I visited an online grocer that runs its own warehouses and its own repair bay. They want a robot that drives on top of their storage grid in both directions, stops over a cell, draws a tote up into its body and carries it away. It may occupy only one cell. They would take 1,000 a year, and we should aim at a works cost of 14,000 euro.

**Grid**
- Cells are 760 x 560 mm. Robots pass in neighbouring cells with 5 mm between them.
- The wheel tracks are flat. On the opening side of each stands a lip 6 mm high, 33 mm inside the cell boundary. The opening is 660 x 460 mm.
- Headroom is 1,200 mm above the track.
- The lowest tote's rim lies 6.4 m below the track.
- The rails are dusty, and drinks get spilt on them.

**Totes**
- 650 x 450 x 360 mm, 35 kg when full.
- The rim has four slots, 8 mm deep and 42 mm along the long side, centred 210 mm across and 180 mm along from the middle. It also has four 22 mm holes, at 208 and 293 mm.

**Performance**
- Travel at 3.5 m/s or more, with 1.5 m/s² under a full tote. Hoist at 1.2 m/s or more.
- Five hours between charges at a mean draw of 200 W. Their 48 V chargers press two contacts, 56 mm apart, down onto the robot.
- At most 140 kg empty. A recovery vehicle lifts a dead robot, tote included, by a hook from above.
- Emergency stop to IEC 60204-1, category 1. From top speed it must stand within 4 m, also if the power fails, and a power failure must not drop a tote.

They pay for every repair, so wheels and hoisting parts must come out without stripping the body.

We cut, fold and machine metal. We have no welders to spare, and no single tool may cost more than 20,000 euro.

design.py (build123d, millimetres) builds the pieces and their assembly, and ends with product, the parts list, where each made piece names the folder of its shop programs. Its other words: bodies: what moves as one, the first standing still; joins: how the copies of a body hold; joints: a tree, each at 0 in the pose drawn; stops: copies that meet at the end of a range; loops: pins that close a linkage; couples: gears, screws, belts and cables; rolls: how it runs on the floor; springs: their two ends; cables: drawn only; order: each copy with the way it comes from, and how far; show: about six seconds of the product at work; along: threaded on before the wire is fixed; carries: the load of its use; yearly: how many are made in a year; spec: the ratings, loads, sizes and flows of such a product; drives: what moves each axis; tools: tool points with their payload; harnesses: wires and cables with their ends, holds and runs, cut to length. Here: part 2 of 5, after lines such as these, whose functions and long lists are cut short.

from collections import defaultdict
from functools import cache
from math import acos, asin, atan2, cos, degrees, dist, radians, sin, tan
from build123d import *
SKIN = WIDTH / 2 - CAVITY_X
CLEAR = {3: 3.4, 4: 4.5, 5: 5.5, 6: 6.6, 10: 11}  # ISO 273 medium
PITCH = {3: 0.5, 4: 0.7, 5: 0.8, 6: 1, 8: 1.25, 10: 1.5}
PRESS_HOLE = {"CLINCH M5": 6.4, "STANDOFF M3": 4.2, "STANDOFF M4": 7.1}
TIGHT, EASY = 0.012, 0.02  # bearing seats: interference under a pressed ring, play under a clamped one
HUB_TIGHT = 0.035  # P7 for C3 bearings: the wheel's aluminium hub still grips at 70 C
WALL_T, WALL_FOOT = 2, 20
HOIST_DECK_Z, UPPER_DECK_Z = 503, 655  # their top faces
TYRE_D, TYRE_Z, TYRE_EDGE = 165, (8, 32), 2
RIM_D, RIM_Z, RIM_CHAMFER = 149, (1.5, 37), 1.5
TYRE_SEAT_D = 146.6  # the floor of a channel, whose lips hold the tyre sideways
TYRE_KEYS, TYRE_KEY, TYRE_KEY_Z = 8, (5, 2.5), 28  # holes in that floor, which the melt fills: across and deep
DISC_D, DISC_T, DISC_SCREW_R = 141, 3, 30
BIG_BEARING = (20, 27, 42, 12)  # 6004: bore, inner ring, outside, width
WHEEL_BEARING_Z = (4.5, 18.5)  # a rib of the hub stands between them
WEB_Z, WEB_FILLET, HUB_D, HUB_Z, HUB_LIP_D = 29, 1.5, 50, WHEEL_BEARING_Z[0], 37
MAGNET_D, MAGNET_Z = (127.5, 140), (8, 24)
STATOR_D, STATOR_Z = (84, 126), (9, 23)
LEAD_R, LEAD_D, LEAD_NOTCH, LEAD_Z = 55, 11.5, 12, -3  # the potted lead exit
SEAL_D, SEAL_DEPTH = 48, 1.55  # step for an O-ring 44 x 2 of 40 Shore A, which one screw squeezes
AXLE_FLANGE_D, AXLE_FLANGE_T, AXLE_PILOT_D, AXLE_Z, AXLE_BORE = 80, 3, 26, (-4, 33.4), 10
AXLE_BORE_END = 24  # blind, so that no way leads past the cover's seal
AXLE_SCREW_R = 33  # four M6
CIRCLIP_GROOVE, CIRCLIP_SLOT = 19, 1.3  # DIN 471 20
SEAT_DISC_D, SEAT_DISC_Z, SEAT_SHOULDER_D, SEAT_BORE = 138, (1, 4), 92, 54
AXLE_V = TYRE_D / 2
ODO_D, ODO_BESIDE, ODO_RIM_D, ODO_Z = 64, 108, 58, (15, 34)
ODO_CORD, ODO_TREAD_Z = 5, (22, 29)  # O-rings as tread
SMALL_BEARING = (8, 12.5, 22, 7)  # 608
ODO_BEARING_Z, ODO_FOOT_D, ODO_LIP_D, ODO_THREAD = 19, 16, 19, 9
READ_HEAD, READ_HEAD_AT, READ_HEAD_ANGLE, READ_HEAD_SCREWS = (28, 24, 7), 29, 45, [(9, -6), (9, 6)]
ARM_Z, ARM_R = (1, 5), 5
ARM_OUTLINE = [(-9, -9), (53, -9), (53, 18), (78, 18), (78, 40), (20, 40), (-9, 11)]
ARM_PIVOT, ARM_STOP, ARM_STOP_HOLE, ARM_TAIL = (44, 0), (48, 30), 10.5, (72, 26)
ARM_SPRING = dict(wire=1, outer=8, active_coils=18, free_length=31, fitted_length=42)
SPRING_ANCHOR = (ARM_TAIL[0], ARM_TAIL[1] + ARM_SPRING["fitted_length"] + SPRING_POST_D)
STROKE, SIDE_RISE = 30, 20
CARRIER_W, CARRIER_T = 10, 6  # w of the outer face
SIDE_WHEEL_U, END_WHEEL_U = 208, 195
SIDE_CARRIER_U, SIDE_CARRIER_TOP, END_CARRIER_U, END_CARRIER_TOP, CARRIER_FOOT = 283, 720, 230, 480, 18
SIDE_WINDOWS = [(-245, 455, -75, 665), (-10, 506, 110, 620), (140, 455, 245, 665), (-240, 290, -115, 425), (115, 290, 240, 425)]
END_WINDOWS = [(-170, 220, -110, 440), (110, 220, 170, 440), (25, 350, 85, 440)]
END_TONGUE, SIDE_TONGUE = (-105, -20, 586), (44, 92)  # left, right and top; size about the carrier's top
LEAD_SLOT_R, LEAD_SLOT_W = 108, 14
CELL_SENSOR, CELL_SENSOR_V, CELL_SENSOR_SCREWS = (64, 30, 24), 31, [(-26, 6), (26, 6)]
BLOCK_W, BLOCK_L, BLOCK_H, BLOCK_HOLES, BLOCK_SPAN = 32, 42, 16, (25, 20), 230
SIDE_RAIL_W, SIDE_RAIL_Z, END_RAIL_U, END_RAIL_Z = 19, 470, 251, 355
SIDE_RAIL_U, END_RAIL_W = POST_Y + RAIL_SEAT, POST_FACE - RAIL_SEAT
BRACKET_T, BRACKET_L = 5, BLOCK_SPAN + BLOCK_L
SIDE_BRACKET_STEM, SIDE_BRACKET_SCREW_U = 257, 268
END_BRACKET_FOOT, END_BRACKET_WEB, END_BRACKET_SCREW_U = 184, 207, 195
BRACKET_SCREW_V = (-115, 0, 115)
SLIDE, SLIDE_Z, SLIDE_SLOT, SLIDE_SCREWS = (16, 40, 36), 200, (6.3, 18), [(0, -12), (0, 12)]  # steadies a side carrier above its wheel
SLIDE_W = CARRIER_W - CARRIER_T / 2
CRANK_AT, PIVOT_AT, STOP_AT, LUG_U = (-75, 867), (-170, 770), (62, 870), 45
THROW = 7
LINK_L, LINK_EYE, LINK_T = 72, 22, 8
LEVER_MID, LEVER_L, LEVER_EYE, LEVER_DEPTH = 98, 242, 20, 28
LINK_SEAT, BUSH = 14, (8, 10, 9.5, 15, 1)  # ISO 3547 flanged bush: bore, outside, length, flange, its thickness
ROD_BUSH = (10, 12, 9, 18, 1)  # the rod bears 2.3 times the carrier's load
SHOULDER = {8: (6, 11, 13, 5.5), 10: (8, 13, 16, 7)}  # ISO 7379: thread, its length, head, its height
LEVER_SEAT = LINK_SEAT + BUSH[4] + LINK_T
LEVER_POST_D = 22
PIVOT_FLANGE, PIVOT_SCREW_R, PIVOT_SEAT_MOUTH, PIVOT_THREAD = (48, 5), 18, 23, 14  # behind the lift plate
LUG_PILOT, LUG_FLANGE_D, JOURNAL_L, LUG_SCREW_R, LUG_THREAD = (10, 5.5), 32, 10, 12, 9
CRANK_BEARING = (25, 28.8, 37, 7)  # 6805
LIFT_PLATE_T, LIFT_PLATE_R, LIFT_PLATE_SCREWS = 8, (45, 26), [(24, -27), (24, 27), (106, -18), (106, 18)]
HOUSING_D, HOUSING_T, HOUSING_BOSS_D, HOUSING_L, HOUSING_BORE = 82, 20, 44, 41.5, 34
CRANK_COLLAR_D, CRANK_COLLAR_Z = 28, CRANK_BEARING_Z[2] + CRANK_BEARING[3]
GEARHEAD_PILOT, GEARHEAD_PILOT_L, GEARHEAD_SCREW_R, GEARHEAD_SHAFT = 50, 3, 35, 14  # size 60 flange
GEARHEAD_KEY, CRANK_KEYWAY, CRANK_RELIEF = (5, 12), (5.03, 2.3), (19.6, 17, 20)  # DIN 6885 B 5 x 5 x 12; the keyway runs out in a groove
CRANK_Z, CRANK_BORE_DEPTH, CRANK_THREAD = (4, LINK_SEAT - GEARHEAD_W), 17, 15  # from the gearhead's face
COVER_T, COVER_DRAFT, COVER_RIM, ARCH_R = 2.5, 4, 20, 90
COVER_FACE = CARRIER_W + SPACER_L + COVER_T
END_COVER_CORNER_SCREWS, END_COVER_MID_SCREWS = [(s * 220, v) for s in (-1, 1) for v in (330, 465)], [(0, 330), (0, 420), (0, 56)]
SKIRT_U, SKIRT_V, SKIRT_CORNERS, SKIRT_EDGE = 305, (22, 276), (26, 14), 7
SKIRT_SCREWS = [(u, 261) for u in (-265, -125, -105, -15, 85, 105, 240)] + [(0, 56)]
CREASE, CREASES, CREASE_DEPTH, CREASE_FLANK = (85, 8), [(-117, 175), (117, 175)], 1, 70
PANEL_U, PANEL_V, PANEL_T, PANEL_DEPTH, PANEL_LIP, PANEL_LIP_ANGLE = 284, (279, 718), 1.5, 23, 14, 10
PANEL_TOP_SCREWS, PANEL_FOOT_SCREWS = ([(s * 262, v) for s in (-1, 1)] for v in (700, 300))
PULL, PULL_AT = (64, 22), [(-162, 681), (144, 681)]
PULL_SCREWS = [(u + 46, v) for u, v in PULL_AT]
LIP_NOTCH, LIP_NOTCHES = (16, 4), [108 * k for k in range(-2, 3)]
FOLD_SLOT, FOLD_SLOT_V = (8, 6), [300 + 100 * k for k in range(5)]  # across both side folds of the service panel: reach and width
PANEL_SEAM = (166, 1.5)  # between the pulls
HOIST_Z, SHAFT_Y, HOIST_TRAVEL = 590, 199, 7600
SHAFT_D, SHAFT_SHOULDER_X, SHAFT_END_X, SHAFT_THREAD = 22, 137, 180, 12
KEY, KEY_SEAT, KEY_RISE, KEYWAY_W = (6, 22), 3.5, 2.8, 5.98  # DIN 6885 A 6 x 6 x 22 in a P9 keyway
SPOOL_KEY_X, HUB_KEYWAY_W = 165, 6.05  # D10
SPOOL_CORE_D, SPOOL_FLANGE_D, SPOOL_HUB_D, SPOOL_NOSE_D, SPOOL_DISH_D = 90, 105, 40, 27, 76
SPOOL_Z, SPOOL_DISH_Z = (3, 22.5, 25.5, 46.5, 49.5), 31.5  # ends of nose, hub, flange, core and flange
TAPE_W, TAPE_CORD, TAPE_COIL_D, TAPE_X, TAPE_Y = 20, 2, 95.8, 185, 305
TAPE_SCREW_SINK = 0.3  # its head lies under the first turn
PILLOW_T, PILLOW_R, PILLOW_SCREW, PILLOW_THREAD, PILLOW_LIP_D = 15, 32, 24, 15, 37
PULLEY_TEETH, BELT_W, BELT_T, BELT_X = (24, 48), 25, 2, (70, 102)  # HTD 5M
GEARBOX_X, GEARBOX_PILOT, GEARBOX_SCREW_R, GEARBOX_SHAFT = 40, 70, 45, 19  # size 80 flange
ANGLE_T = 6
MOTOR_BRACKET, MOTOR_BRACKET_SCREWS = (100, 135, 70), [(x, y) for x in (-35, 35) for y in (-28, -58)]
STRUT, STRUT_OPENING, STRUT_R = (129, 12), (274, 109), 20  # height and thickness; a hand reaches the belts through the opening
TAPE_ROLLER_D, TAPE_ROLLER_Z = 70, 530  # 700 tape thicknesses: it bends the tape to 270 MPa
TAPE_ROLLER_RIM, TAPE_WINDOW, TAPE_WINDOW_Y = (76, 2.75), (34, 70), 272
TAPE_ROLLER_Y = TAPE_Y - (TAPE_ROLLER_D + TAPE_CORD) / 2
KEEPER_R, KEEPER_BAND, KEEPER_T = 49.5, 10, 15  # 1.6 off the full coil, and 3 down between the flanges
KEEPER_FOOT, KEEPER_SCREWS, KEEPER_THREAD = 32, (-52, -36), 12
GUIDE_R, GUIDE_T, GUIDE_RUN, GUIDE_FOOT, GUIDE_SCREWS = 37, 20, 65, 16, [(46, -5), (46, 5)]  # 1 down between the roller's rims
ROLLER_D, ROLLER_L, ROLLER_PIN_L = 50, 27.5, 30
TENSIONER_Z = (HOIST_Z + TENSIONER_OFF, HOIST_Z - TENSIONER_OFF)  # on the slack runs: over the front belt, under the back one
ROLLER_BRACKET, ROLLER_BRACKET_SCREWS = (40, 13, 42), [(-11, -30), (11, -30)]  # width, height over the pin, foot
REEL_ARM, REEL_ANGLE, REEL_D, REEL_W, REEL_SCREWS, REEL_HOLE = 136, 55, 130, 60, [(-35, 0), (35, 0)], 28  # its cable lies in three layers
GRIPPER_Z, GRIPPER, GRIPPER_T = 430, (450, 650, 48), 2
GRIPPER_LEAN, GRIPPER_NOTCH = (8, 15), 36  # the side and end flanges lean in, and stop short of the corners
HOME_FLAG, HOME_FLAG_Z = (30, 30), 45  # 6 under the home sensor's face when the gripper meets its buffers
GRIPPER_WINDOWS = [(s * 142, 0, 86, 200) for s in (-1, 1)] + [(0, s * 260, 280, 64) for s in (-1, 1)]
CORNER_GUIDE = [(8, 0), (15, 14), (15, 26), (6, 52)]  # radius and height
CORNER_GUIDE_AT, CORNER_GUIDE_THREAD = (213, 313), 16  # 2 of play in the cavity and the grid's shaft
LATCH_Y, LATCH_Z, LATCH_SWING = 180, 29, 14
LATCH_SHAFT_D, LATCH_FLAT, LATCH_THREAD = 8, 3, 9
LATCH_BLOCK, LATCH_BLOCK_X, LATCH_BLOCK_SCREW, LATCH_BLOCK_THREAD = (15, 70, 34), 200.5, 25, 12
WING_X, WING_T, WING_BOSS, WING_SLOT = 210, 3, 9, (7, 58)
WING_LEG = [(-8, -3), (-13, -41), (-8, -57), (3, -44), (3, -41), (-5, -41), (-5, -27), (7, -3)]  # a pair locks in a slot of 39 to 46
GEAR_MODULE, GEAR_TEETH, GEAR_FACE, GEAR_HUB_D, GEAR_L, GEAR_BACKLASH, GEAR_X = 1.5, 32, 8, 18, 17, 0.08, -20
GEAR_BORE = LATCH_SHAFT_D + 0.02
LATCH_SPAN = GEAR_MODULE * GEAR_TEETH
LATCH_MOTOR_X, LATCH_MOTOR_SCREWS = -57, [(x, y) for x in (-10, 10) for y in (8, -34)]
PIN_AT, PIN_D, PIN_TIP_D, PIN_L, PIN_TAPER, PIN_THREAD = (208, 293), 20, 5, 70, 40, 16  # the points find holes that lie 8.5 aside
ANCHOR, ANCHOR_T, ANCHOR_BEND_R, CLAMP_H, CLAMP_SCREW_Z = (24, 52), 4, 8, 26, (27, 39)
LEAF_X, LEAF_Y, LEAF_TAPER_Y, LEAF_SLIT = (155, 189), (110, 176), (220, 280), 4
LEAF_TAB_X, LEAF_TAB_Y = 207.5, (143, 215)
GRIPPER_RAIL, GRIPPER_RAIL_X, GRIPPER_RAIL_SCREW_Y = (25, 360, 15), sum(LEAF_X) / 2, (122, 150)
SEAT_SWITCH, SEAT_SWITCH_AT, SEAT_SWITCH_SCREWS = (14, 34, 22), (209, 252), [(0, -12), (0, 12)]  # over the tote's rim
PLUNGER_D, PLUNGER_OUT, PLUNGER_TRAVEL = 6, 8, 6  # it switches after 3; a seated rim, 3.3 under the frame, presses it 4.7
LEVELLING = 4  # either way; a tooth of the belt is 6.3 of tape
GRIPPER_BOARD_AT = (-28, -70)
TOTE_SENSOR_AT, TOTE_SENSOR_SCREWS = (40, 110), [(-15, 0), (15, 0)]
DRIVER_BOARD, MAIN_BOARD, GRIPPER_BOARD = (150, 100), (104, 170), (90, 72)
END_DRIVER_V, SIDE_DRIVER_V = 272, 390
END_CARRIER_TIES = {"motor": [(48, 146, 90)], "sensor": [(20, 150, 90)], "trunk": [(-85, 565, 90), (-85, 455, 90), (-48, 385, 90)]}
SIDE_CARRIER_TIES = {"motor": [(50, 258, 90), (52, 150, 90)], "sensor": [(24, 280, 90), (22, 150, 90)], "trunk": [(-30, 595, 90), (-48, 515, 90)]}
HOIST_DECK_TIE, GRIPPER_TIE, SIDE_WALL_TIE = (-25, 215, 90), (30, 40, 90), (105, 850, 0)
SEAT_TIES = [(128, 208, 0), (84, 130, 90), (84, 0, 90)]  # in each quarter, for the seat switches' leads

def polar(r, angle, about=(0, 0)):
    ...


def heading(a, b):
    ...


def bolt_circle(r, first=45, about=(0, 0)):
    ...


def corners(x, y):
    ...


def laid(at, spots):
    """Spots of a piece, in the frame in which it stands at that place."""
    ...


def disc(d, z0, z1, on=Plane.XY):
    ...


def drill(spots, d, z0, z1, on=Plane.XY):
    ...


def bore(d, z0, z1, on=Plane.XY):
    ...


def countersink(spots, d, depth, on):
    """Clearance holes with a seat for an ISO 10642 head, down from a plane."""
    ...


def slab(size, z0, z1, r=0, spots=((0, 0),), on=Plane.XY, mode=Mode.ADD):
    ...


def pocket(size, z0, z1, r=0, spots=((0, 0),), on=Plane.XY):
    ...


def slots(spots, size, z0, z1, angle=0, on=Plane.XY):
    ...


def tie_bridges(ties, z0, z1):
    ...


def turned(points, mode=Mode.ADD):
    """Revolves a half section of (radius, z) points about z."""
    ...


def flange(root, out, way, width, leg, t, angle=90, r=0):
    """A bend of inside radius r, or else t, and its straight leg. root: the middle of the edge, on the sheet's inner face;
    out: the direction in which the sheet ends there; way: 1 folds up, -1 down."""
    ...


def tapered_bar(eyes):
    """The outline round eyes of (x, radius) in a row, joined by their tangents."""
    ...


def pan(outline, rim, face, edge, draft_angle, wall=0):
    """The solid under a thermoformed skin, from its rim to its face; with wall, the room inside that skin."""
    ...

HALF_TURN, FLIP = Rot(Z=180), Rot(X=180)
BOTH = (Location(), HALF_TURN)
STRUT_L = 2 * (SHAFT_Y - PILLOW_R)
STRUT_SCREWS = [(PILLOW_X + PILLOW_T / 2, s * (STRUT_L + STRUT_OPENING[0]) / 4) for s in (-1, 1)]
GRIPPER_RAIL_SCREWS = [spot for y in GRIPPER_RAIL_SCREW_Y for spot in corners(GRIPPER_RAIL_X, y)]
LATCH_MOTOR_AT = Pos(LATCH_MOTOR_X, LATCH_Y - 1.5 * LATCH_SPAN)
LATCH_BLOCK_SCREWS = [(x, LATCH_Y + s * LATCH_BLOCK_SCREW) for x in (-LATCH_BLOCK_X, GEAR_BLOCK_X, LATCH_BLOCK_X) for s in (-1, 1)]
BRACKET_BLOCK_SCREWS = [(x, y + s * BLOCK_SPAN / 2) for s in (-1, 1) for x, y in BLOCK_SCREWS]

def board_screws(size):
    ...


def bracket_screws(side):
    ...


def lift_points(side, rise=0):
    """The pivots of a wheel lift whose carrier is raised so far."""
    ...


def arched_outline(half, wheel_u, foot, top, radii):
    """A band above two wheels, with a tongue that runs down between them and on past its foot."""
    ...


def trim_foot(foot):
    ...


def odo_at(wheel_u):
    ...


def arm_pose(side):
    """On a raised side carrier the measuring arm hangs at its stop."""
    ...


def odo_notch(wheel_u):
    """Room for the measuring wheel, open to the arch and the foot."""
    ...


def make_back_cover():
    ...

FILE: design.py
@cache
def make_front_cover():
    with BuildPart() as cover:
        add(make_back_cover())
        odo_notch(END_WHEEL_U)
    return cover.part


def skirt_form(wall=0):
    outline = arched_outline(SKIRT_U, SIDE_WHEEL_U, *SKIRT_V, SKIRT_CORNERS)
    wider = 2 * wall * tan(radians(90 - CREASE_FLANK) / 2)
    with BuildPart() as form:
        add(pan(outline, COVER_RIM, COVER_FACE, SKIRT_EDGE, COVER_DRAFT, wall))
        with BuildSketch(Plane.XY.offset(COVER_FACE - wall)), Locations(*CREASES):
            SlotOverall(CREASE[0] + wider, CREASE[1] + wider)
        extrude(amount=-CREASE_DEPTH, taper=CREASE_FLANK, mode=Mode.SUBTRACT)
    return form.part


@cache
def make_left_skirt():
    with BuildPart() as skirt:
        add(skirt_form())
        add(skirt_form(COVER_T), mode=Mode.SUBTRACT)
        trim_foot(SKIRT_V[0])
        drill(SKIRT_SCREWS, CLEAR[4], 0, SKIN)
    return skirt.part


@cache
def make_right_skirt():
    with BuildPart() as skirt:
        add(make_left_skirt())
        odo_notch(SIDE_WHEEL_U)
    return skirt.part


def side_panel(screws):
    """A folded tray; z = 0 is its inner face."""
    u, foot, top, leg = PANEL_U - 2 * PANEL_T, PANEL_V[0] + 2 * PANEL_T, PANEL_V[1], PANEL_DEPTH - 2 * PANEL_T
    slab((2 * u, top - foot), 0, PANEL_T, 1, [(0, (top + foot) / 2)])
    for s, out in ((1, 0), (-1, 180)):
        flange((s * u, (top + foot) / 2, 0), out, -1, top - foot - 4, leg, PANEL_T)
    flange((0, foot, 0), -90, -1, 2 * u - 4, leg, PANEL_T)
    flange((0, top, 0), 90, -1, 2 * u - 4, PANEL_LIP, PANEL_T, PANEL_LIP_ANGLE)
    drill(PANEL_FOOT_SCREWS + screws, CLEAR[4], 0, PANEL_T)


@cache
def make_blue_panel():
    with BuildPart() as panel:
        side_panel(PANEL_TOP_SCREWS)
    return panel.part


@cache
def make_service_panel(slotted=True):
    lip = Plane(Pos(0, PANEL_V[1], -PANEL_T) * Rot(X=-PANEL_LIP_ANGLE))
    with BuildPart() as panel:
        side_panel(PULL_SCREWS)
        pocket((PULL[0] - 6, PULL[1] - 6), 0, PANEL_T, 2, PULL_AT)
        pocket((LIP_NOTCH[0], 2 * LIP_NOTCH[1]), 0, 3 * PANEL_T, 2, [(u, PANEL_LIP) for u in LIP_NOTCHES], lip)
        slots([(0, PULL_AT[0][1])], PANEL_SEAM, 0, PANEL_T)
        if slotted:
            pocket((2 * FOLD_SLOT[0], FOLD_SLOT[1]), PANEL_T - FOLD_SLOT[0], PANEL_T, 0, [(s * PANEL_U, v) for s in (-1, 1) for v in FOLD_SLOT_V])
    return panel.part


# ---------------------------------------------------------------- carriers


def carrier_features(side):
    """The seats of two wheels, the guides, the sensors and the driver board; z = 0 is the carrier's outer face."""
    wheel_u, board_v = (SIDE_WHEEL_U, SIDE_DRIVER_V) if side else (END_WHEEL_U, END_DRIVER_V)
    axles = [(s * wheel_u, AXLE_V) for s in (-1, 1)]
    back = Plane((0, 0, -CARRIER_T), x_dir=(1, 0, 0), z_dir=(0, 0, -1))
    for u0, v0, u1, v1 in SIDE_WINDOWS if side else END_WINDOWS:
        pocket((u1 - u0, v1 - v0), -CARRIER_T, 0, 12, [((u0 + u1) / 2, (v0 + v1) / 2)])
    drill(axles, AXLE_PILOT_D + 0.2, -CARRIER_T, 0)
    countersink([(u, -v) for axle in axles for u, v in bolt_circle(AXLE_SCREW_R, about=axle)], 6, CARRIER_T, back)
    slots([(s * (wheel_u - (LEAD_R + LEAD_SLOT_R) / 2), AXLE_V) for s in (-1, 1)], (LEAD_SLOT_R - LEAD_R + LEAD_SLOT_W, LEAD_SLOT_W), -CARRIER_T, 0)
    drill(laid(Pos(0, board_v), board_screws(DRIVER_BOARD)), PRESS_HOLE["STANDOFF M3"], -CARRIER_T, 0)
    drill([lift_points(side)["lug"]], LUG_PILOT[0], -CARRIER_T, 0)
    countersink([(u, -v) for u, v in lug_screws(side)], 4, CARRIER_T, back)
    for d, spots in carrier_threads(side).items():
        drill(spots, d, -CARRIER_T, 0)
    ties = SIDE_CARRIER_TIES if side else END_CARRIER_TIES
    tie_bridges(ties["trunk"] + [(s * u, v, turn) for u, v, turn in ties["motor"] + ties["sensor"] for s in (-1, 1)], -CARRIER_T, 0)


def lug_screws(side):
    return bolt_circle(LUG_SCREW_R, about=lift_points(side)["lug"])


def carrier_threads(side):
    """Tapped holes, by thread."""
    arm = laid(Pos(*odo_at(SIDE_WHEEL_U if side else END_WHEEL_U)), [ARM_PIVOT, ARM_STOP, *laid(arm_pose(side), [SPRING_ANCHOR])])
    return {
        3: laid(Pos(0, CELL_SENSOR_V), CELL_SENSOR_SCREWS),
        4: arm + (SKIRT_SCREWS + PANEL_FOOT_SCREWS + PANEL_TOP_SCREWS + PULL_SCREWS if side else END_COVER_MID_SCREWS),
        5: bracket_screws(side),
    }


@cache
def make_side_carrier():
    """Plate behind the skirt and the panel"""
    with BuildPart() as carrier:
        slab((2 * SIDE_CARRIER_U, SIDE_CARRIER_TOP - CARRIER_FOOT), -CARRIER_T, 0, 10, [(0, (SIDE_CARRIER_TOP + CARRIER_FOOT) / 2)])
        slab(SIDE_TONGUE, -CARRIER_T, 0, 18, [(LUG_U, SIDE_CARRIER_TOP)])
        carrier_features(True)
    return carrier.part


@cache
def make_end_carrier():
    """Plate behind the vented cover"""
    left, right, top = END_TONGUE
    with BuildPart() as carrier:
        slab((2 * END_CARRIER_U, END_CARRIER_TOP - CARRIER_FOOT), -CARRIER_T, 0, 10, [(0, (END_CARRIER_TOP + CARRIER_FOOT) / 2)])
        slab((right - left, 2 * (top - END_CARRIER_TOP)), -CARRIER_T, 0, 6, [((left + right) / 2, END_CARRIER_TOP)])
        fillet([e for e in carrier.edges().filter_by(Axis.Z) if abs(e.center().Y - END_CARRIER_TOP) < 0.01 and left - 1 < e.center().X < right + 1], 5)
        carrier_features(False)
    return carrier.part


def side_bracket_section():
    """T profile: x across the guide blocks, y away from them."""
    stem, reach = CARRIER_W - SIDE_RAIL_W, SIDE_RAIL_U - BLOCK_H - SIDE_BRACKET_STEM
    half, t = BLOCK_W / 2, BRACKET_T
    with BuildSketch() as section:
        Polygon((-half, 0), (half, 0), (half, t), (stem + t, t), (stem + t, reach), (stem, reach), (stem, t), (-half, t), align=None)
        fillet(section.vertices(), 0.5)
    return section.sketch


def end_bracket_section():
    """Z profile: x across the guide blocks toward the robot's middle, y away from them."""
    web, foot, low = END_RAIL_U - END_BRACKET_WEB, END_RAIL_U - END_BRACKET_FOOT, CARRIER_W - END_RAIL_W - BLOCK_H
    half, t = BLOCK_W / 2, BRACKET_T
    with BuildSketch() as section:
        Polygon((-half, 0), (web - t, 0), (web - t, low), (foot, low), (foot, low + t), (web, low + t), (web, t), (-half, t), align=None)
        fillet(section.vertices(), 0.5)
    return section.sketch


SIDE_BRACKET_HOLES = [(v, SIDE_RAIL_U - BLOCK_H - SIDE_BRACKET_SCREW_U) for v in BRACKET_SCREW_V]
END_BRACKET_HOLES = [(END_RAIL_U - END_BRACKET_SCREW_U, v) for v in BRACKET_SCREW_V]
END_BRACKET_THREADS = [(END_RAIL_U - u, s * (v - END_RAIL_Z + STROKE / 2)) for u, v in END_COVER_CORNER_SCREWS if u > 0 for s in (-1, 1)]


@cache
def make_side_guide_bracket():
    """Joins two guide blocks to a side carrier"""
    with BuildPart() as bracket:
        extrude(Plane.XZ * side_bracket_section(), BRACKET_L / 2, both=True)
        drill(BRACKET_BLOCK_SCREWS, CLEAR[3], 0, BRACKET_T)
        drill(SIDE_BRACKET_HOLES, CLEAR[5], -BLOCK_W / 2, 0, Plane.YZ)
    return bracket.part


@cache
def make_end_guide_bracket():
    """Joins two guide blocks to an end carrier, either way up"""
    with BuildPart() as bracket:
        extrude(Plane.XZ * end_bracket_section(), BRACKET_L / 2, both=True)
        drill(BRACKET_BLOCK_SCREWS, CLEAR[3], 0, BRACKET_T)
        drill(END_BRACKET_HOLES, CLEAR[5], -BLOCK_H, 0)
        drill(END_BRACKET_THREADS, 4, 0, BRACKET_T)
    return bracket.part


SLIDE_X = WALL_T + SLIDE[0] / 2 - SLIDE_W


@cache
def make_carrier_slide():
    """Stands on a post; the side carrier's edge runs in its slot"""
    with BuildPart() as slide:
        slab(SLIDE, 0, SLIDE[2], 0, [(SLIDE_X, 0)])
        pocket((SLIDE_SLOT[0], SLIDE[1]), SLIDE[2] - SLIDE_SLOT[1], SLIDE[2])
        drill(SLIDE_SCREWS, CLEAR[3], 0, SLIDE[2])
    return slide.part


# ---------------------------------------------------------------- wheels

CIRCLIP_Z = WHEEL_BEARING_Z[1] + BIG_BEARING[3]
DISC_Z = RIM_Z[1] - DISC_T


def axle_contours(stock=0):
    """The journal side from its tip to the flange's rim, and the pilot side likewise."""
    journal, pilot, rim = (BIG_BEARING[0] - EASY) / 2 + stock, AXLE_PILOT_D / 2, AXLE_FLANGE_D / 2 - 0.02
    foot, tip = AXLE_Z
    front = [(journal - 0.5, tip), (journal, tip - 1), (journal, HUB_Z), (pilot, HUB_Z), (pilot, AXLE_FLANGE_T + 0.5), (pilot + 0.5, AXLE_FLANGE_T), (rim - 0.3, AXLE_FLANGE_T), (rim, AXLE_FLANGE_T - 0.3), (rim, 0)]
    return front, [(pilot - 0.5, foot), (pilot, foot + 0.5), (pilot, 0)]


@cache
def make_axle():
    """Fixed axle; with its circlip out, the wheel slides off to the front"""
    front, back = axle_contours()
    with BuildPart() as axle:
        turned([(0, AXLE_Z[1]), *front, *reversed(back), (0, AXLE_Z[0])])
        bore(AXLE_BORE, AXLE_Z[0], AXLE_BORE_END)
        groove(CIRCLIP_GROOVE, AXLE_PILOT_D, CIRCLIP_Z, CIRCLIP_Z + CIRCLIP_SLOT)
        drill(bolt_circle(AXLE_SCREW_R), CLEAR[6], 0, AXLE_FLANGE_T)
    return axle.part


def groove(inner_d, outer_d, z0, z1):
    turned([(inner_d / 2, z0), (outer_d / 2, z0), (outer_d / 2, z1), (inner_d / 2, z1)], Mode.SUBTRACT)


def stator_carrier_contours():
    """The outside from the top down, and the inside from the back up."""
    seat, shoulder, rim, recess = STATOR_D[0] / 2 - 0.03, SEAT_SHOULDER_D / 2, SEAT_DISC_D / 2, AXLE_FLANGE_D / 2
    (back, front), (low, top) = SEAT_DISC_Z, STATOR_Z
    outside = [(seat - 0.5, top), (seat, top - 0.5), (seat, low), (shoulder, low), (shoulder, front), (rim, front), (rim, back)]
    return outside, [(recess + 0.3, back), (recess, back + 0.3), (recess, AXLE_FLANGE_T), (SEAT_BORE / 2, AXLE_FLANGE_T), (SEAT_BORE / 2, top)]


@cache
def make_stator_carrier():
    """Seat of the stator and back plate of the motor; the lead drops into an open notch"""
    outside, inside = stator_carrier_contours()
    with BuildPart() as carrier:
        turned(outside + inside)
        drill(bolt_circle(AXLE_SCREW_R), 6, 0, STATOR_Z[1])
        slots([(SEAT_DISC_D / 2, 0)], (SEAT_DISC_D - 2 * LEAD_R + LEAD_NOTCH, LEAD_NOTCH), 0, SEAT_DISC_Z[1])
    return carrier.part


def shell_contours():
    """The rim from the front to the back, the front bores, the magnet seat, the pocket, and the rear bearing's seat."""
    rim, seat, bearing, hub, lip = RIM_D / 2, MAGNET_D[1] / 2 + 0.03, (BIG_BEARING[2] - HUB_TIGHT) / 2, HUB_D / 2, HUB_LIP_D / 2
    (back, front), step, ledge = RIM_Z, DISC_Z - SEAL_DEPTH, MAGNET_D[1] / 2 - 2.5
    rib = (HUB_Z + BIG_BEARING[3], WHEEL_BEARING_Z[1])
    outside = [(rim - RIM_CHAMFER, front), (rim, front - RIM_CHAMFER), (rim, back)]
    bores = [(DISC_D / 2, front), (DISC_D / 2, DISC_Z), (SEAL_D / 2, DISC_Z), (SEAL_D / 2, step), (bearing + 0.3, step), (bearing, step - 0.5), (bearing, rib[1]), (lip, rib[1])]
    magnets = [(seat + 0.5, back), (seat, back + 0.5), (seat, MAGNET_Z[1]), (ledge, MAGNET_Z[1])]
    rear = [(bearing + 0.3, HUB_Z), (bearing, HUB_Z + 0.5), (bearing, rib[0]), (lip, rib[0])]
    return outside, bores, magnets, [(ledge, WEB_Z), (hub, WEB_Z), (hub, HUB_Z)], rear


TYRE_KEY_MOUTHS = [Plane((0, 0, TYRE_KEY_Z), z_dir=(*polar(1, 360 * (k + 0.5) / TYRE_KEYS), 0)).offset(TYRE_SEAT_D / 2) for k in range(TYRE_KEYS)]


@cache
def make_wheel_shell():
    outside, bores, magnets, hollow, rear = shell_contours()
    with BuildPart() as shell:
        turned([*outside, *magnets, *hollow, *rear, *reversed(bores)])
        fillet(shell.edges().filter_by(GeomType.CIRCLE).filter_by_position(Axis.Z, WEB_Z - 0.01, WEB_Z + 0.01), WEB_FILLET)
        drill([(DISC_SCREW_R, 0)], 4, WEB_Z - 2, DISC_Z)
        groove(TYRE_SEAT_D, TYRE_D, *TYRE_Z)
        for mouth in TYRE_KEY_MOUTHS:
            bore(TYRE_KEY[0], -TYRE_KEY[1], 1, mouth)
    return shell.part


@cache
def make_tyre():
    """Polyurethane tread, moulded into the rim's primed channel and its key holes."""
    with BuildPart() as tyre:
        disc(TYRE_D, *TYRE_Z)
        fillet(tyre.edges().filter_by(GeomType.CIRCLE), TYRE_EDGE)
        bore(TYRE_SEAT_D, *TYRE_Z)
        for mouth in TYRE_KEY_MOUTHS:
            disc(TYRE_KEY[0], -TYRE_KEY[1], 1, mouth)
    return tyre.part


@cache
def make_wheel_cover():
    with BuildPart() as cover:
        disc(DISC_D - 0.3, 0, DISC_T)
        countersink([(DISC_SCREW_R, 0)], 4, DISC_T, Plane.XY.offset(DISC_T))
    return cover.part


def measuring_wheel_contours():
    rim, bearing, (back, front) = ODO_RIM_D / 2, (SMALL_BEARING[2] - TIGHT) / 2, ODO_Z
    outside = [(rim - 0.5, front), (rim, front - 0.5), (rim, back)]
    return outside, [(bearing + 0.4, front), (bearing, front - 0.8), (bearing, ODO_BEARING_Z), (ODO_LIP_D / 2, ODO_BEARING_Z), (ODO_LIP_D / 2, back)]


@cache
def make_measuring_wheel():
    outside, inside = measuring_wheel_contours()
    with BuildPart() as wheel:
        turned([*outside, *reversed(inside)])
        for z in ODO_TREAD_Z:
            groove(ODO_D - 2 * ODO_CORD, ODO_D, z - ODO_CORD / 2, z + ODO_CORD / 2)
    return wheel.part

ODO_AXLE_Z = (ARM_Z[1], ODO_BEARING_Z + 2 * SMALL_BEARING[3] - 0.2)  # a little short, so that the screw clamps the inner rings


def measuring_axle_contour():
    journal, foot, (back, tip) = (SMALL_BEARING[0] - EASY) / 2, ODO_FOOT_D / 2, ODO_AXLE_Z
    return [(journal - 0.3, tip), (journal, tip - 0.6), (journal, ODO_BEARING_Z), (6, ODO_BEARING_Z), (foot, ODO_BEARING_Z - 2), (foot, back)]


@cache
def make_measuring_axle():
    """Stands on the sprung arm; tapped at both ends"""
    back, tip = ODO_AXLE_Z
    with BuildPart() as axle:
        turned([(0, tip), *measuring_axle_contour(), (0, back)])
        bore(4 - PITCH[4], back, tip)
        for z in (back, tip - ODO_THREAD):
            bore(4, z, z + ODO_THREAD)
    return axle.part


READ_HEAD_PLACE = Rot(Z=READ_HEAD_ANGLE) * Pos(READ_HEAD_AT, 0, ARM_Z[1])


@cache
def make_measuring_arm():
    """Carries the measuring wheel and its read head; a screw's head in the large hole ends its swing"""
    with BuildPart() as arm:
        with BuildSketch(Plane.XY.offset(ARM_Z[0])) as outline:
            Polygon(*ARM_OUTLINE, align=None)
            fillet(outline.vertices(), ARM_R)
        extrude(amount=ARM_Z[1] - ARM_Z[0])
        countersink([(0, 0)], 4, ARM_Z[1], Plane.YX.offset(-ARM_Z[0]))
        drill([ARM_PIVOT], BUSH[1], *ARM_Z)
        drill([ARM_STOP], ARM_STOP_HOLE, *ARM_Z)
        drill([ARM_TAIL], 4, *ARM_Z)
        drill(laid(READ_HEAD_PLACE, READ_HEAD_SCREWS), 3, *ARM_Z)
    return arm.part


def make_measuring_spring():
    """Tension spring, hooked into two posts"""
    return make_ring(ARM_SPRING["outer"] - 2 * ARM_SPRING["wire"], ARM_SPRING["outer"], ARM_SPRING["fitted_length"])


# ---------------------------------------------------------------- wheel lift

LIFT_PLATE_L = dist(CRANK_AT, PIVOT_AT)
LIFT_PLATE_THREADS = bolt_circle(GEARHEAD_SCREW_R, 0) + LIFT_PLATE_SCREWS + bolt_circle(PIVOT_SCREW_R, about=(LIFT_PLATE_L, 0))


@cache
def make_lift_plate():
    """Ties the crank's housing to the lever's pivot behind the wall"""
    with BuildPart() as plate:
        extrude(tapered_bar([(0, LIFT_PLATE_R[0]), (LIFT_PLATE_L, LIFT_PLATE_R[1])]), LIFT_PLATE_T)
        bore(HOUSING_BOSS_D + 0.2, 0, LIFT_PLATE_T)
        drill(LIFT_PLATE_THREADS, 5, 0, LIFT_PLATE_T)
        with Locations(Pos(X=LIFT_PLATE_L) * FLIP):
            CounterSinkHole(LEVER_POST_D / 2, PIVOT_SEAT_MOUTH / 2, LIFT_PLATE_T, 90)
    return plate.part


def housing_contours():
    """The outside from the boss's end, and the inside from the flange: the gearhead's pilot, one H7 seat for all three bearings, and its lip."""
    boss, rim, bearing, lip, pilot = HOUSING_BOSS_D / 2, HOUSING_D / 2, (CRANK_BEARING[2] + EASY) / 2, HOUSING_BORE / 2, GEARHEAD_PILOT / 2 + 0.02
    floor = GEARHEAD_PILOT_L + 0.5
    outside = [(boss - 0.8, HOUSING_L), (boss, HOUSING_L - 0.8), (boss, HOUSING_T), (rim - 0.5, HOUSING_T), (rim, HOUSING_T - 0.5), (rim, 0)]
    recess = [(pilot + 0.5, 0), (pilot, 0.5), (pilot, floor)]
    return outside, [*recess, (bearing + 0.5, floor), (bearing, floor + 0.5), (bearing, CRANK_COLLAR_Z), (lip, CRANK_COLLAR_Z), (lip, HOUSING_L)]


@cache
def make_crank_housing():
    outside, inside = housing_contours()
    with BuildPart() as housing:
        turned(outside + inside)
        drill(bolt_circle(GEARHEAD_SCREW_R, 0), CLEAR[5], 0, HOUSING_T)
    return housing.part


def crank_contours(stock=0):
    """From the back: the bearing seat and the collar, and the bore."""
    r, collar, shaft, (back, front) = (CRANK_BEARING[0] + TIGHT) / 2 + stock, CRANK_COLLAR_D / 2, GEARHEAD_SHAFT / 2, CRANK_Z
    outside = [(r - 0.5, back), (r, back + 0.8), (r, CRANK_COLLAR_Z), (collar, CRANK_COLLAR_Z), (collar, front - 0.4), (collar - 0.4, front)]
    return outside, [(shaft + 0.5, back), (shaft, back + 0.5), (shaft, back + CRANK_BORE_DEPTH)]


@cache
def make_crank():
    """z = 0 is the gearhead's face; the crank pin screws in on +x, where collar and inner rings back the thread's thin wall."""
    outside, inside = crank_contours()
    with BuildPart() as crank:
        turned([*outside, (0, CRANK_Z[1]), (0, inside[-1][1]), *reversed(inside)])
        bore(*CRANK_RELIEF)
        hub_keyway(GEARHEAD_SHAFT, CRANK_Z[0], CRANK_RELIEF[2], *CRANK_KEYWAY)
        drill([(THROW, 0)], 6.8, CRANK_Z[1] - CRANK_THREAD - 3, CRANK_Z[1])
        drill([(THROW, 0)], 8, CRANK_Z[1] - CRANK_THREAD, CRANK_Z[1])
    return crank.part


def link_bar(bush):
    """A bush at one eye, the thread of a shoulder screw at the other."""
    extrude(tapered_bar([(0, LINK_EYE / 2), (LINK_L, LINK_EYE / 2 - 2)]), LINK_T)
    bore(bush[1], 0, LINK_T)
    drill([(LINK_L, 0)], SHOULDER[bush[0]][0], 0, LINK_T)


@cache
def make_crank_rod():
    with BuildPart() as rod:
        link_bar(ROD_BUSH)
    return rod.part


@cache
def make_lift_link():
    with BuildPart() as link:
        link_bar(BUSH)
    return link.part


LEVER_EYES = [(0, BUSH), (LEVER_MID, ROD_BUSH), (LEVER_L, BUSH)]


@cache
def make_lift_lever():
    with BuildPart() as lever:
        extrude(tapered_bar([(0, LEVER_EYE / 2), (LEVER_MID, LEVER_DEPTH / 2), (LEVER_L, LEVER_EYE / 2)]), LINK_T)
        for x, bush in LEVER_EYES:
            drill([(x, 0)], bush[1], 0, LINK_T)
    return lever.part


LEVER_POST_L = LEVER_SEAT - WALL_T


@cache
def make_lever_post():
    """Carries the buffer that ends the lever's overtravel."""
    with BuildPart() as post:
        disc(LEVER_POST_D, 0, LEVER_POST_L)
        chamfer(post.edges().sort_by(Axis.Z)[-1], 1)
        bore(6, 0, LEVER_POST_L)
    return post.part


PIVOT_POST_L = LIFT_PLATE_T + LEVER_SEAT


def pivot_post_contour():
    """From the tip to the flange's back."""
    r, rim = (LEVER_POST_D - EASY) / 2, PIVOT_FLANGE[0] / 2
    return [(r - 1, PIVOT_POST_L), (r, PIVOT_POST_L - 1), (r, 0), (rim - 0.3, 0), (rim, -0.3), (rim, -PIVOT_FLANGE[1])]


@cache
def make_pivot_post():
    """The lever's fulcrum. The lift plate's reamed hole takes its 1 kN, and a flange behind the plate their 37 Nm, with 1.1 kN on the worst of four M5"""
    with BuildPart() as post:
        turned([(0, PIVOT_POST_L), *pivot_post_contour(), (0, -PIVOT_FLANGE[1])])
        bore(6 - PITCH[6], PIVOT_POST_L - PIVOT_THREAD - 3, PIVOT_POST_L)
        bore(6, PIVOT_POST_L - PIVOT_THREAD, PIVOT_POST_L)
        drill(bolt_circle(PIVOT_SCREW_R), CLEAR[5], -PIVOT_FLANGE[1], 0)
    return post.part


LUG_FLANGE_T = LINK_SEAT - CARRIER_W
LUG_TIP = LUG_FLANGE_T + JOURNAL_L


def lug_pin_contours(stock=0):
    """The journal side from its tip to the flange's back, and the pilot from its end."""
    journal, rim, pilot, foot = BUSH[0] / 2 - 0.02 + stock, LUG_FLANGE_D / 2, (LUG_PILOT[0] - EASY) / 2, -LUG_PILOT[1]
    front = [(journal - 0.3, LUG_TIP), (journal, LUG_TIP - 0.3), (journal, LUG_FLANGE_T), (rim - 0.3, LUG_FLANGE_T), (rim, LUG_FLANGE_T - 0.3), (rim, 0)]
    return front, [(pilot - 0.5, foot), (pilot, foot + 0.5), (pilot, 0)]


@cache
def make_lug_pin():
    """Hangs a carrier on its link: the pilot takes the 800 N in a reamed hole, the flange their moment"""
    front, back = lug_pin_contours()
    with BuildPart() as pin:
        turned([(0, LUG_TIP), *front, *reversed(back), (0, -LUG_PILOT[1])])
        bore(4 - PITCH[4], LUG_TIP - LUG_THREAD - 2, LUG_TIP)
        bore(4, LUG_TIP - LUG_THREAD, LUG_TIP)
        drill(bolt_circle(LUG_SCREW_R), 4, 0, LUG_FLANGE_T)
    return pin.part


# ---------------------------------------------------------------- hoist


def hoist_shaft_contour(stock=0):
    """One end, from its tip to the shoulder: spool seat, bearing seat."""
    spool, bearing, seat_end = BIG_BEARING[0] / 2 - 0.015 + stock, (BIG_BEARING[0] + TIGHT) / 2 + stock, SHAFT_SHOULDER_X + BIG_BEARING[3] - 1
    return [(spool - 0.8, SHAFT_END_X), (spool, SHAFT_END_X - 0.8), (spool, seat_end + 0.5), (bearing, seat_end), (bearing, SHAFT_SHOULDER_X), (SHAFT_D / 2, SHAFT_SHOULDER_X)]


SHAFT_KEYWAYS = [(-SPOOL_KEY_X, BIG_BEARING[0]), (SPOOL_KEY_X, BIG_BEARING[0])] + [(x, SHAFT_D) for x in BELT_X]


@cache
def make_hoist_shaft():
    """Along z, with its keyways toward +y."""
    end = hoist_shaft_contour()
    with BuildPart() as shaft:
        turned([(0, SHAFT_END_X), *end, *[(r, -z) for r, z in reversed(end)], (0, -SHAFT_END_X)])
        for face in (Plane.XY, Plane.YX):
            bore(6 - PITCH[6], SHAFT_END_X - SHAFT_THREAD - 4, SHAFT_END_X, face)
            bore(6, SHAFT_END_X - SHAFT_THREAD, SHAFT_END_X, face)
        for z, d in SHAFT_KEYWAYS:
            slots([(z, 0)], (KEY[1], KEYWAY_W), d / 2 - KEY_SEAT, d, on=Plane.ZX)
    return shaft.part


def hub_keyway(d, z0, z1, width=HUB_KEYWAY_W, rise=KEY_RISE):
    """DIN 6885 keyway toward +y in a bore of d."""
    pocket((width, d / 2 + rise), z0, z1, 0, [(0, (d / 2 + rise) / 2)])


def spool_contours():
    """The outside from the nose on, without the tape's groove, and the inside from the dished face."""
    nose, hub, rim, shaft = SPOOL_NOSE_D / 2, SPOOL_HUB_D / 2, SPOOL_FLANGE_D / 2, BIG_BEARING[0] / 2
    outside = [(nose, 0), (nose, SPOOL_Z[0]), (hub, SPOOL_Z[0]), (hub, SPOOL_Z[1] - 2), (hub + 2, SPOOL_Z[1]), (rim, SPOOL_Z[1]), (rim, SPOOL_Z[4])]
    dish = SPOOL_DISH_D / 2
    return outside, [(dish, SPOOL_Z[4]), (dish - 2, SPOOL_DISH_Z), (shaft + 0.5, SPOOL_DISH_Z), (shaft, SPOOL_DISH_Z - 0.5), (shaft, 0)]


# In line with the keyway, so that both spools of a shaft hold their tapes at the same angle
TAPE_SEAT = Plane((0, SPOOL_CORE_D / 2, sum(SPOOL_Z[2:4]) / 2), x_dir=(1, 0, 0), z_dir=(0, 1, 0))
TAPE_SINK_D = 9 + 2 * TAPE_SCREW_SINK


@cache
def make_spool():
    """A countersunk screw holds the tape's punched end; two turns stay on at full depth."""
    outside, inside = spool_contours()
    with BuildPart() as spool:
        turned(outside + inside)
        groove(SPOOL_CORE_D, SPOOL_FLANGE_D, *SPOOL_Z[2:4])
        hub_keyway(BIG_BEARING[0], 0, SPOOL_DISH_Z)
        with Locations(TAPE_SEAT):
            CounterSinkHole(2, TAPE_SINK_D / 2, 12, 90)
    return spool.part


PILLOW_H = HOIST_Z - HOIST_DECK_Z


def foot_threads(spots, size, depth, foot):
    """Blind threads in the edge on which a plate stands, at y = foot; the spots are (z, x)."""
    drill(spots, size - PITCH[size], foot, foot + depth + 3, Plane.ZX)
    drill(spots, size, foot, foot + depth, Plane.ZX)


def pillow_section(foot_stock=0):
    with BuildSketch() as section:
        with Locations((0, PILLOW_R)):
            Rectangle(2 * PILLOW_R, PILLOW_R + PILLOW_H + foot_stock, align=(Align.CENTER, Align.MAX))
        fillet(section.vertices().group_by(Axis.Y)[-1], 2)
        Circle(PILLOW_LIP_D / 2, mode=Mode.SUBTRACT)
        with Locations((0, -(PILLOW_H + PILLOW_LIP_D / 2) / 2)):
            RectangleRounded(4 * PILLOW_SCREW - 2 * PILLOW_R, PILLOW_H - PILLOW_LIP_D / 2 - 2 * PILLOW_T, 8, mode=Mode.SUBTRACT)
    return section.sketch


@cache
def make_bearing_block():
    with BuildPart() as block:
        extrude(pillow_section(), PILLOW_T)
        bore(BIG_BEARING[2] - TIGHT, PILLOW_T - BIG_BEARING[3], PILLOW_T)
        chamfer(block.faces().sort_by(Axis.Z)[-1].inner_wires().sort_by(Axis.Y)[-1].edges(), 0.4)
        foot_threads([(PILLOW_T / 2, s * PILLOW_SCREW) for s in (-1, 1)], 6, PILLOW_THREAD, -PILLOW_H)
    return block.part


GUIDE_H = TAPE_ROLLER_Z - HOIST_DECK_Z
STRUT_FEET = ([(STRUT[1] / 2, y) for _, y in STRUT_SCREWS], 6, PILLOW_THREAD, 0)
KEEPER_FEET = ([(KEEPER_T / 2, x) for x in KEEPER_SCREWS], 4, KEEPER_THREAD, -PILLOW_H)
GUIDE_FEET = ([(GUIDE_T / 2 + z, x) for x, z in GUIDE_SCREWS], 4, KEEPER_THREAD, -GUIDE_H)


@cache
def make_hoist_strut():
    """A portal that butts between the two bearing blocks beside the belts, so that their pull doesn't bend the deck."""
    high, t = STRUT
    with BuildPart() as strut:
        slab((STRUT_L, high), 0, t, 2, [(0, high / 2)])
        pocket((STRUT_OPENING[0], 2 * STRUT_OPENING[1]), 0, t, STRUT_R)
        foot_threads(*STRUT_FEET)
    return strut.part


@cache
def make_spool_keeper():
    """Half a ring between the spool's flanges: a slack coil springs out against it, and stays under their rims. The origin is on the spool's axis."""
    back = KEEPER_R + KEEPER_BAND
    with BuildPart() as keeper:
        with BuildSketch() as outline:
            Circle(back)
            split(bisect_by=Plane.ZY)
            with Locations((KEEPER_FOOT / 2 - back, -PILLOW_H / 2)):
                Rectangle(KEEPER_FOOT, PILLOW_H)
            Circle(KEEPER_R, mode=Mode.SUBTRACT)
            fillet([v for v in outline.vertices() if abs(v.Y) > 1], 2)
        extrude(amount=KEEPER_T)
        foot_threads(*KEEPER_FEET)
    return keeper.part


@cache
def make_tape_guide():
    """Shuts the roller's groove, and leads a slack tape along the run from the spool and down through the deck. The origin is on the roller's axis."""
    spool, back = (SHAFT_Y - TAPE_ROLLER_Y, HOIST_Z - TAPE_ROLLER_Z), GUIDE_R + KEEPER_BAND
    slope = heading(spool, (0, 0)) + degrees(acos((KEEPER_R - GUIDE_R) / dist(spool, (0, 0))))
    inner, outer, heel = polar(GUIDE_R, slope), polar(back, slope), GUIDE_R + GUIDE_FOOT
    knee = (heel, outer[1] - (heel - outer[0]) / tan(radians(slope)))
    spots = [*(polar(GUIDE_RUN, slope + 90, start) for start in (inner, outer)), knee, (heel, -GUIDE_H), (GUIDE_R, -GUIDE_H)]
    with BuildPart() as guide:
        with BuildSketch():
            with BuildLine():
                CenterArc((0, 0), GUIDE_R, 0, slope)
                FilletPolyline(inner, *spots, (GUIDE_R, 0), radius=2)
            make_face()
        extrude(amount=GUIDE_T)
        foot_threads(*GUIDE_FEET)
    return guide.part


def angle_bracket(size, t):
    """An L of sheet: the foot lies on z = 0 toward -y, and the upright's outer face is y = 0."""
    width, height, foot = size
    slab((width, foot - 2 * t), 0, t, 0, [(0, -t - foot / 2)])
    flange((0, -2 * t, t), 90, 1, width, height - 2 * t, t)


def round_tips(bracket, r):
    fillet(bracket.edges().filter_by(Axis.Z).group_by(Axis.Y)[0] + bracket.edges().filter_by(Axis.Y).group_by(Axis.Z)[-1], r)


@cache
def make_motor_bracket():
    with BuildPart() as bracket:
        angle_bracket(MOTOR_BRACKET, ANGLE_T)
        round_tips(bracket, 8)
        drill(MOTOR_BRACKET_SCREWS, 6, 0, ANGLE_T)
        drill([(0, -GEARBOX_X - ANGLE_T)], REEL_HOLE, 0, ANGLE_T)
        drill([(0, PILLOW_H)], GEARBOX_PILOT + 0.3, 0, ANGLE_T, Plane.XZ)
        drill(bolt_circle(GEARBOX_SCREW_R, about=(0, PILLOW_H)), CLEAR[6], 0, ANGLE_T, Plane.XZ)
    return bracket.part


def pin_bracket(*pin_z):
    width, above_pin, foot = ROLLER_BRACKET
    with BuildPart() as bracket:
        angle_bracket((width, max(pin_z) - HOIST_DECK_Z + above_pin, foot), ANGLE_T)
        round_tips(bracket, 5)
        drill(ROLLER_BRACKET_SCREWS, 6, 0, ANGLE_T)
        drill([(0, z - HOIST_DECK_Z) for z in pin_z], 8, 0, ANGLE_T, Plane.XZ)
    return bracket.part


@cache
def make_roller_bracket():
    return pin_bracket(TAPE_ROLLER_Z)


@cache
def make_tensioner_bracket():
    """The front belt's roller goes in the upper hole, the back belt's in the lower."""
    return pin_bracket(*TENSIONER_Z)


@cache
def make_roller():
    """Runs on two bushes, whose flanges lie captive between bracket and screw head."""
    with BuildPart() as roller:
        disc(ROLLER_D, 0, ROLLER_L)
        chamfer(roller.edges().sort_by(Axis.Z)[-1], 1)
        bore(ROD_BUSH[1], 0, ROLLER_L)
    return roller.part


@cache
def make_tape_roller():
    """Its rims keep the tape on."""
    rim_d, rim_t = TAPE_ROLLER_RIM
    with BuildPart() as roller:
        disc(rim_d, 0, ROLLER_L)
        groove(TAPE_ROLLER_D, rim_d, rim_t, ROLLER_L - rim_t)
        bore(ROD_BUSH[1], 0, ROLLER_L)
    return roller.part


# ---------------------------------------------------------------- gripper


@cache
def make_gripper_frame():
    t = GRIPPER_T
    x, y, leg = GRIPPER[0] / 2 - 2 * t, GRIPPER[1] / 2 - 2 * t, GRIPPER[2] - 2 * t
    with BuildPart() as frame:
        slab((2 * x, 2 * y), 0, t, CORNER_GUIDE[0][0])
        for out in (0, 180):
            flange((*polar(x, out), t), out, 1, GRIPPER[1] - 2 * GRIPPER_NOTCH, leg, t, 90 + GRIPPER_LEAN[0])
            flange((*polar(y, out + 90), t), out + 90, 1, GRIPPER[0] - 2 * GRIPPER_NOTCH, leg, t, 90 + GRIPPER_LEAN[1])
        # The home sensor's flag is folded in from the front flange, between two reliefs
        fold = Plane(Pos(0, -y, 2 * t) * Rot(X=90 - GRIPPER_LEAN[1]) * Pos(Y=(HOME_FLAG_Z - 4 * t) / cos(radians(GRIPPER_LEAN[1]))))
        pocket((HOME_FLAG[0], leg), t, 2 * t, 0, [(0, leg / 2)], fold)
        slots([(s * (HOME_FLAG[0] + t) / 2, leg / 2 - t) for s in (-1, 1)], (leg, t), t, 2 * t, 90, fold)
        flange((0, fold.origin.Y, HOME_FLAG_Z - t), 270, -1, HOME_FLAG[0], t, t, 90 - GRIPPER_LEAN[1])
        slab(HOME_FLAG, HOME_FLAG_Z - t, HOME_FLAG_Z, 0, [(0, fold.origin.Y + HOME_FLAG[1] / 2)])
        fillet(frame.edges(Select.LAST).filter_by(Axis.Z).group_by(Axis.Y)[-1], t)
        for cx, cy, *size in GRIPPER_WINDOWS:
            pocket(size, 0, t, 15, [(cx, cy)])
        pocket(WING_SLOT, 0, t, 2, corners(WING_X, LATCH_Y))
        drill(corners(*PIN_AT) + corners(*CORNER_GUIDE_AT) + GRIPPER_RAIL_SCREWS, CLEAR[6], 0, t)
        drill([spot for turn in BOTH for spot in laid(turn, LATCH_BLOCK_SCREWS)] + [(0, 0)], CLEAR[5], 0, t)
        drill(corners(*SEAT_SWITCH_AT), PLUNGER_D + 2, 0, t)
        drill([spot for at in corners(*SEAT_SWITCH_AT) for spot in laid(Pos(*at), SEAT_SWITCH_SCREWS)], CLEAR[3], 0, t)
        drill([spot for turn in BOTH for spot in laid(turn * LATCH_MOTOR_AT, LATCH_MOTOR_SCREWS)], CLEAR[4], 0, t)
        drill(laid(Pos(*GRIPPER_BOARD_AT), board_screws(GRIPPER_BOARD)), PRESS_HOLE["STANDOFF M3"], 0, t)
        tie_bridges([GRIPPER_TIE] + sorted({(*spot, turn) for x, y, turn in SEAT_TIES for spot in corners(x, y)}), 0, t)
        drill([TOTE_SENSOR_AT], 14, 0, t)
        drill(laid(Pos(*TOTE_SENSOR_AT), TOTE_SENSOR_SCREWS), CLEAR[3], 0, t)
    return frame.part


def guide_pin_contour():
    return [(PIN_TIP_D / 2 - 1, -PIN_L), (PIN_TIP_D / 2, 1 - PIN_L), (PIN_D / 2, PIN_TAPER - PIN_L), (PIN_D / 2, 0)]


@cache
def make_guide_pin():
    with BuildPart() as pin:
        turned([(0, -PIN_L), *guide_pin_contour(), (0, 0)])
        bore(6 - PITCH[6], -PIN_THREAD - 4, 0)
        bore(6, -PIN_THREAD, 0)
    return pin.part


@cache
def make_corner_guide():
    """Rides in the corner of the grid's shaft; its cones lead into shaft and cavity."""
    with BuildPart() as guide:
        turned([(0, 0), *CORNER_GUIDE, (0, CORNER_GUIDE[-1][1])])
        bore(6 - PITCH[6], 0, CORNER_GUIDE_THREAD + 4)
        bore(6, 0, CORNER_GUIDE_THREAD)
    return guide.part


@cache
def make_wing():
    """As it hangs when locked: the barb points to +x, and its ledge lies under the shaft, so that the tote's weight keeps it shut."""
    with BuildPart() as wing:
        with BuildSketch():
            Circle(WING_BOSS)
            Polygon(*WING_LEG, align=None)
        extrude(amount=WING_T)
        fillet(wing.edges().filter_by(Axis.Z).filter_by_position(Axis.Y, -60, -20), 1)
        with BuildSketch():
            Circle(LATCH_SHAFT_D / 2 + 0.1)
            split(bisect_by=Plane.XZ.offset(-LATCH_FLAT - 0.05))
        extrude(amount=WING_T, mode=Mode.SUBTRACT)
    return wing.part


LATCH_SHAFT_X = WING_X + WING_T / 2 - 0.2  # a little short, so that the screws clamp the wings
GEAR_SCREW_Z = (GEAR_FACE + GEAR_L) / 2
LATCH_FLATS = [(s * (WING_X - WING_T / 2 + 5), 10) for s in (-1, 1)] + [(GEAR_X - GEAR_SCREW_Z, 10)]  # middle and length


@cache
def make_latch_shaft():
    """Along z, with its flats toward +y."""
    with BuildPart() as shaft:
        disc(LATCH_SHAFT_D, -LATCH_SHAFT_X, LATCH_SHAFT_X)
        for z, length in LATCH_FLATS:
            pocket((length, LATCH_SHAFT_D), LATCH_FLAT, LATCH_SHAFT_D, 0, [(z, 0)], Plane.ZX)
        for face in (Plane.XY, Plane.YX):
            bore(3 - PITCH[3], LATCH_SHAFT_X - LATCH_THREAD - 2, LATCH_SHAFT_X, face)
            bore(3, LATCH_SHAFT_X - LATCH_THREAD, LATCH_SHAFT_X, face)
    return shaft.part


def gear_outline():
    """Involute teeth of 20 degrees, the first on +x."""
    pitch = GEAR_MODULE * GEAR_TEETH / 2
    base, tip, root = pitch * cos(radians(20)), pitch + GEAR_MODULE, pitch - 1.25 * GEAR_MODULE
    unrolled = lambda r: degrees(tan(acos(base / r)) - acos(base / r))
    half = lambda r: 90 / GEAR_TEETH - degrees(GEAR_BACKLASH / 2 / pitch) + unrolled(pitch) - unrolled(max(r, base))
    with BuildSketch() as outline:
        with BuildLine():
            for k in range(GEAR_TEETH):
                a, b = 360 * k / GEAR_TEETH, 360 * (k + 1) / GEAR_TEETH
                for s in (-1, 1):
                    ThreePointArc(*[polar(r, a + s * half(r)) for r in (base, pitch, tip)])
                Line(polar(tip, a - half(tip)), polar(tip, a + half(tip)))
                Polyline(polar(base, a + half(base)), polar(root, a + half(root)), polar(root, b - half(root)), polar(base, b - half(base)))
        make_face()
    return outline.sketch


@cache
def make_latch_gear():
    """The set screw stands on +y, a quarter of a pitch from a tooth, so that two like gears mesh with their screws up."""
    with BuildPart() as gear:
        extrude(gear_outline(), GEAR_FACE)
        disc(GEAR_HUB_D, GEAR_FACE, GEAR_L)
        bore(GEAR_BORE, 0, GEAR_L)
        bore(4, 0, GEAR_HUB_D, Plane((0, 0, GEAR_SCREW_Z), z_dir=(*polar(1, GEAR_SCREW_ANGLE), 0)))
    return gear.part


GEAR_SCREW_ANGLE = 90 - 90 / GEAR_TEETH
LATCH_BORE = LATCH_SHAFT_D + 0.1
LATCH_FOOT = GRIPPER_T + ANCHOR_T


@cache
def make_latch_block():
    """Polymer bearing of two latch shafts, at both ends and beside the gears; the buffers land on the outer ones."""
    with BuildPart() as block:
        slab(LATCH_BLOCK, 0, LATCH_BLOCK[2])
        drill([(s * LATCH_SPAN / 2, LATCH_Z - LATCH_FOOT) for s in (-1, 1)], LATCH_BORE, -LATCH_BLOCK[0], LATCH_BLOCK[0], Plane.YZ)
        feet = [(0, s * LATCH_BLOCK_SCREW) for s in (-1, 1)]
        drill(feet, 5 - PITCH[5], 0, LATCH_BLOCK_THREAD + 3)
        drill(feet, 5, 0, LATCH_BLOCK_THREAD)
    return block.part


@cache
def make_tape_anchor():
    """A hardened leaf, in the gripper's x and y. The clamp's screws pass through the tape's punched end; their slot levels the gripper."""
    (inner, outer), (tail, root), (knee, neck), (tab_start, tab_end) = LEAF_X, LEAF_Y, LEAF_TAPER_Y, LEAF_TAB_Y
    left, right, toe, slit = TAPE_X - ANCHOR[0] / 2, TAPE_X + ANCHOR[0] / 2, TAPE_Y - ANCHOR_BEND_R - ANCHOR_T, outer + LEAF_SLIT
    tab = [(outer, tail), (LEAF_TAB_X, tab_start), (LEAF_TAB_X, tab_end), (slit, tab_end)]
    with BuildPart() as anchor:
        with BuildSketch():
            with BuildLine():
                FilletPolyline((left, toe), (left, neck), (inner, root), (inner, tail), *tab, (slit, root), radius=3)
                RadiusArc((slit, root), (outer, root), LEAF_SLIT / 2)
                FilletPolyline((outer, root), (outer, knee), (right, neck), (right, toe), radius=20)
                Line((right, toe), (left, toe))
            make_face()
        extrude(amount=ANCHOR_T)
        flange((TAPE_X, toe, ANCHOR_T), 90, 1, ANCHOR[0], ANCHOR[1] - ANCHOR_BEND_R - ANCHOR_T, ANCHOR_T, r=ANCHOR_BEND_R)
        fillet(anchor.edges().filter_by(Axis.Y).group_by(Axis.Z)[-1], 3)
        drill([(GRIPPER_RAIL_X, y) for y in GRIPPER_RAIL_SCREW_Y], CLEAR[6], 0, ANCHOR_T)
        drill(LATCH_BLOCK_SCREWS[-2:], CLEAR[5], 0, ANCHOR_T)
        length = CLAMP_SCREW_Z[1] - CLAMP_SCREW_Z[0] + 2 * LEVELLING + CLEAR[4]
        slots([(TAPE_X, sum(CLAMP_SCREW_Z) / 2)], (length, CLEAR[4]), -TAPE_Y, ANCHOR_T - TAPE_Y, 90, Plane.XZ)
    return anchor.part


@cache
def make_mirrored_tape_anchor():
    with BuildPart() as anchor:
        mirror(make_tape_anchor(), Plane.YZ)
    return anchor.part


GRIPPER_RAIL_THREADS = [(0, s * y) for s in (-1, 1) for y in GRIPPER_RAIL_SCREW_Y]


@cache
def make_gripper_rail():
    """Joins the roots of one side's two leaves and takes their moment, so that the tote's weight passes by the frame's sheet."""
    with BuildPart() as rail:
        slab(GRIPPER_RAIL, 0, GRIPPER_RAIL[2])
        drill(GRIPPER_RAIL_THREADS, 6, 0, GRIPPER_RAIL[2])
    return rail.part


CLAMP_SCREWS = [(0, z - sum(CLAMP_SCREW_Z) / 2) for z in CLAMP_SCREW_Z]


@cache
def make_tape_clamp():
    with BuildPart() as clamp:
        slab((ANCHOR[0], CLAMP_H), 0, ANCHOR_T, 3)
        drill(CLAMP_SCREWS, 4, 0, ANCHOR_T)
    return clamp.part
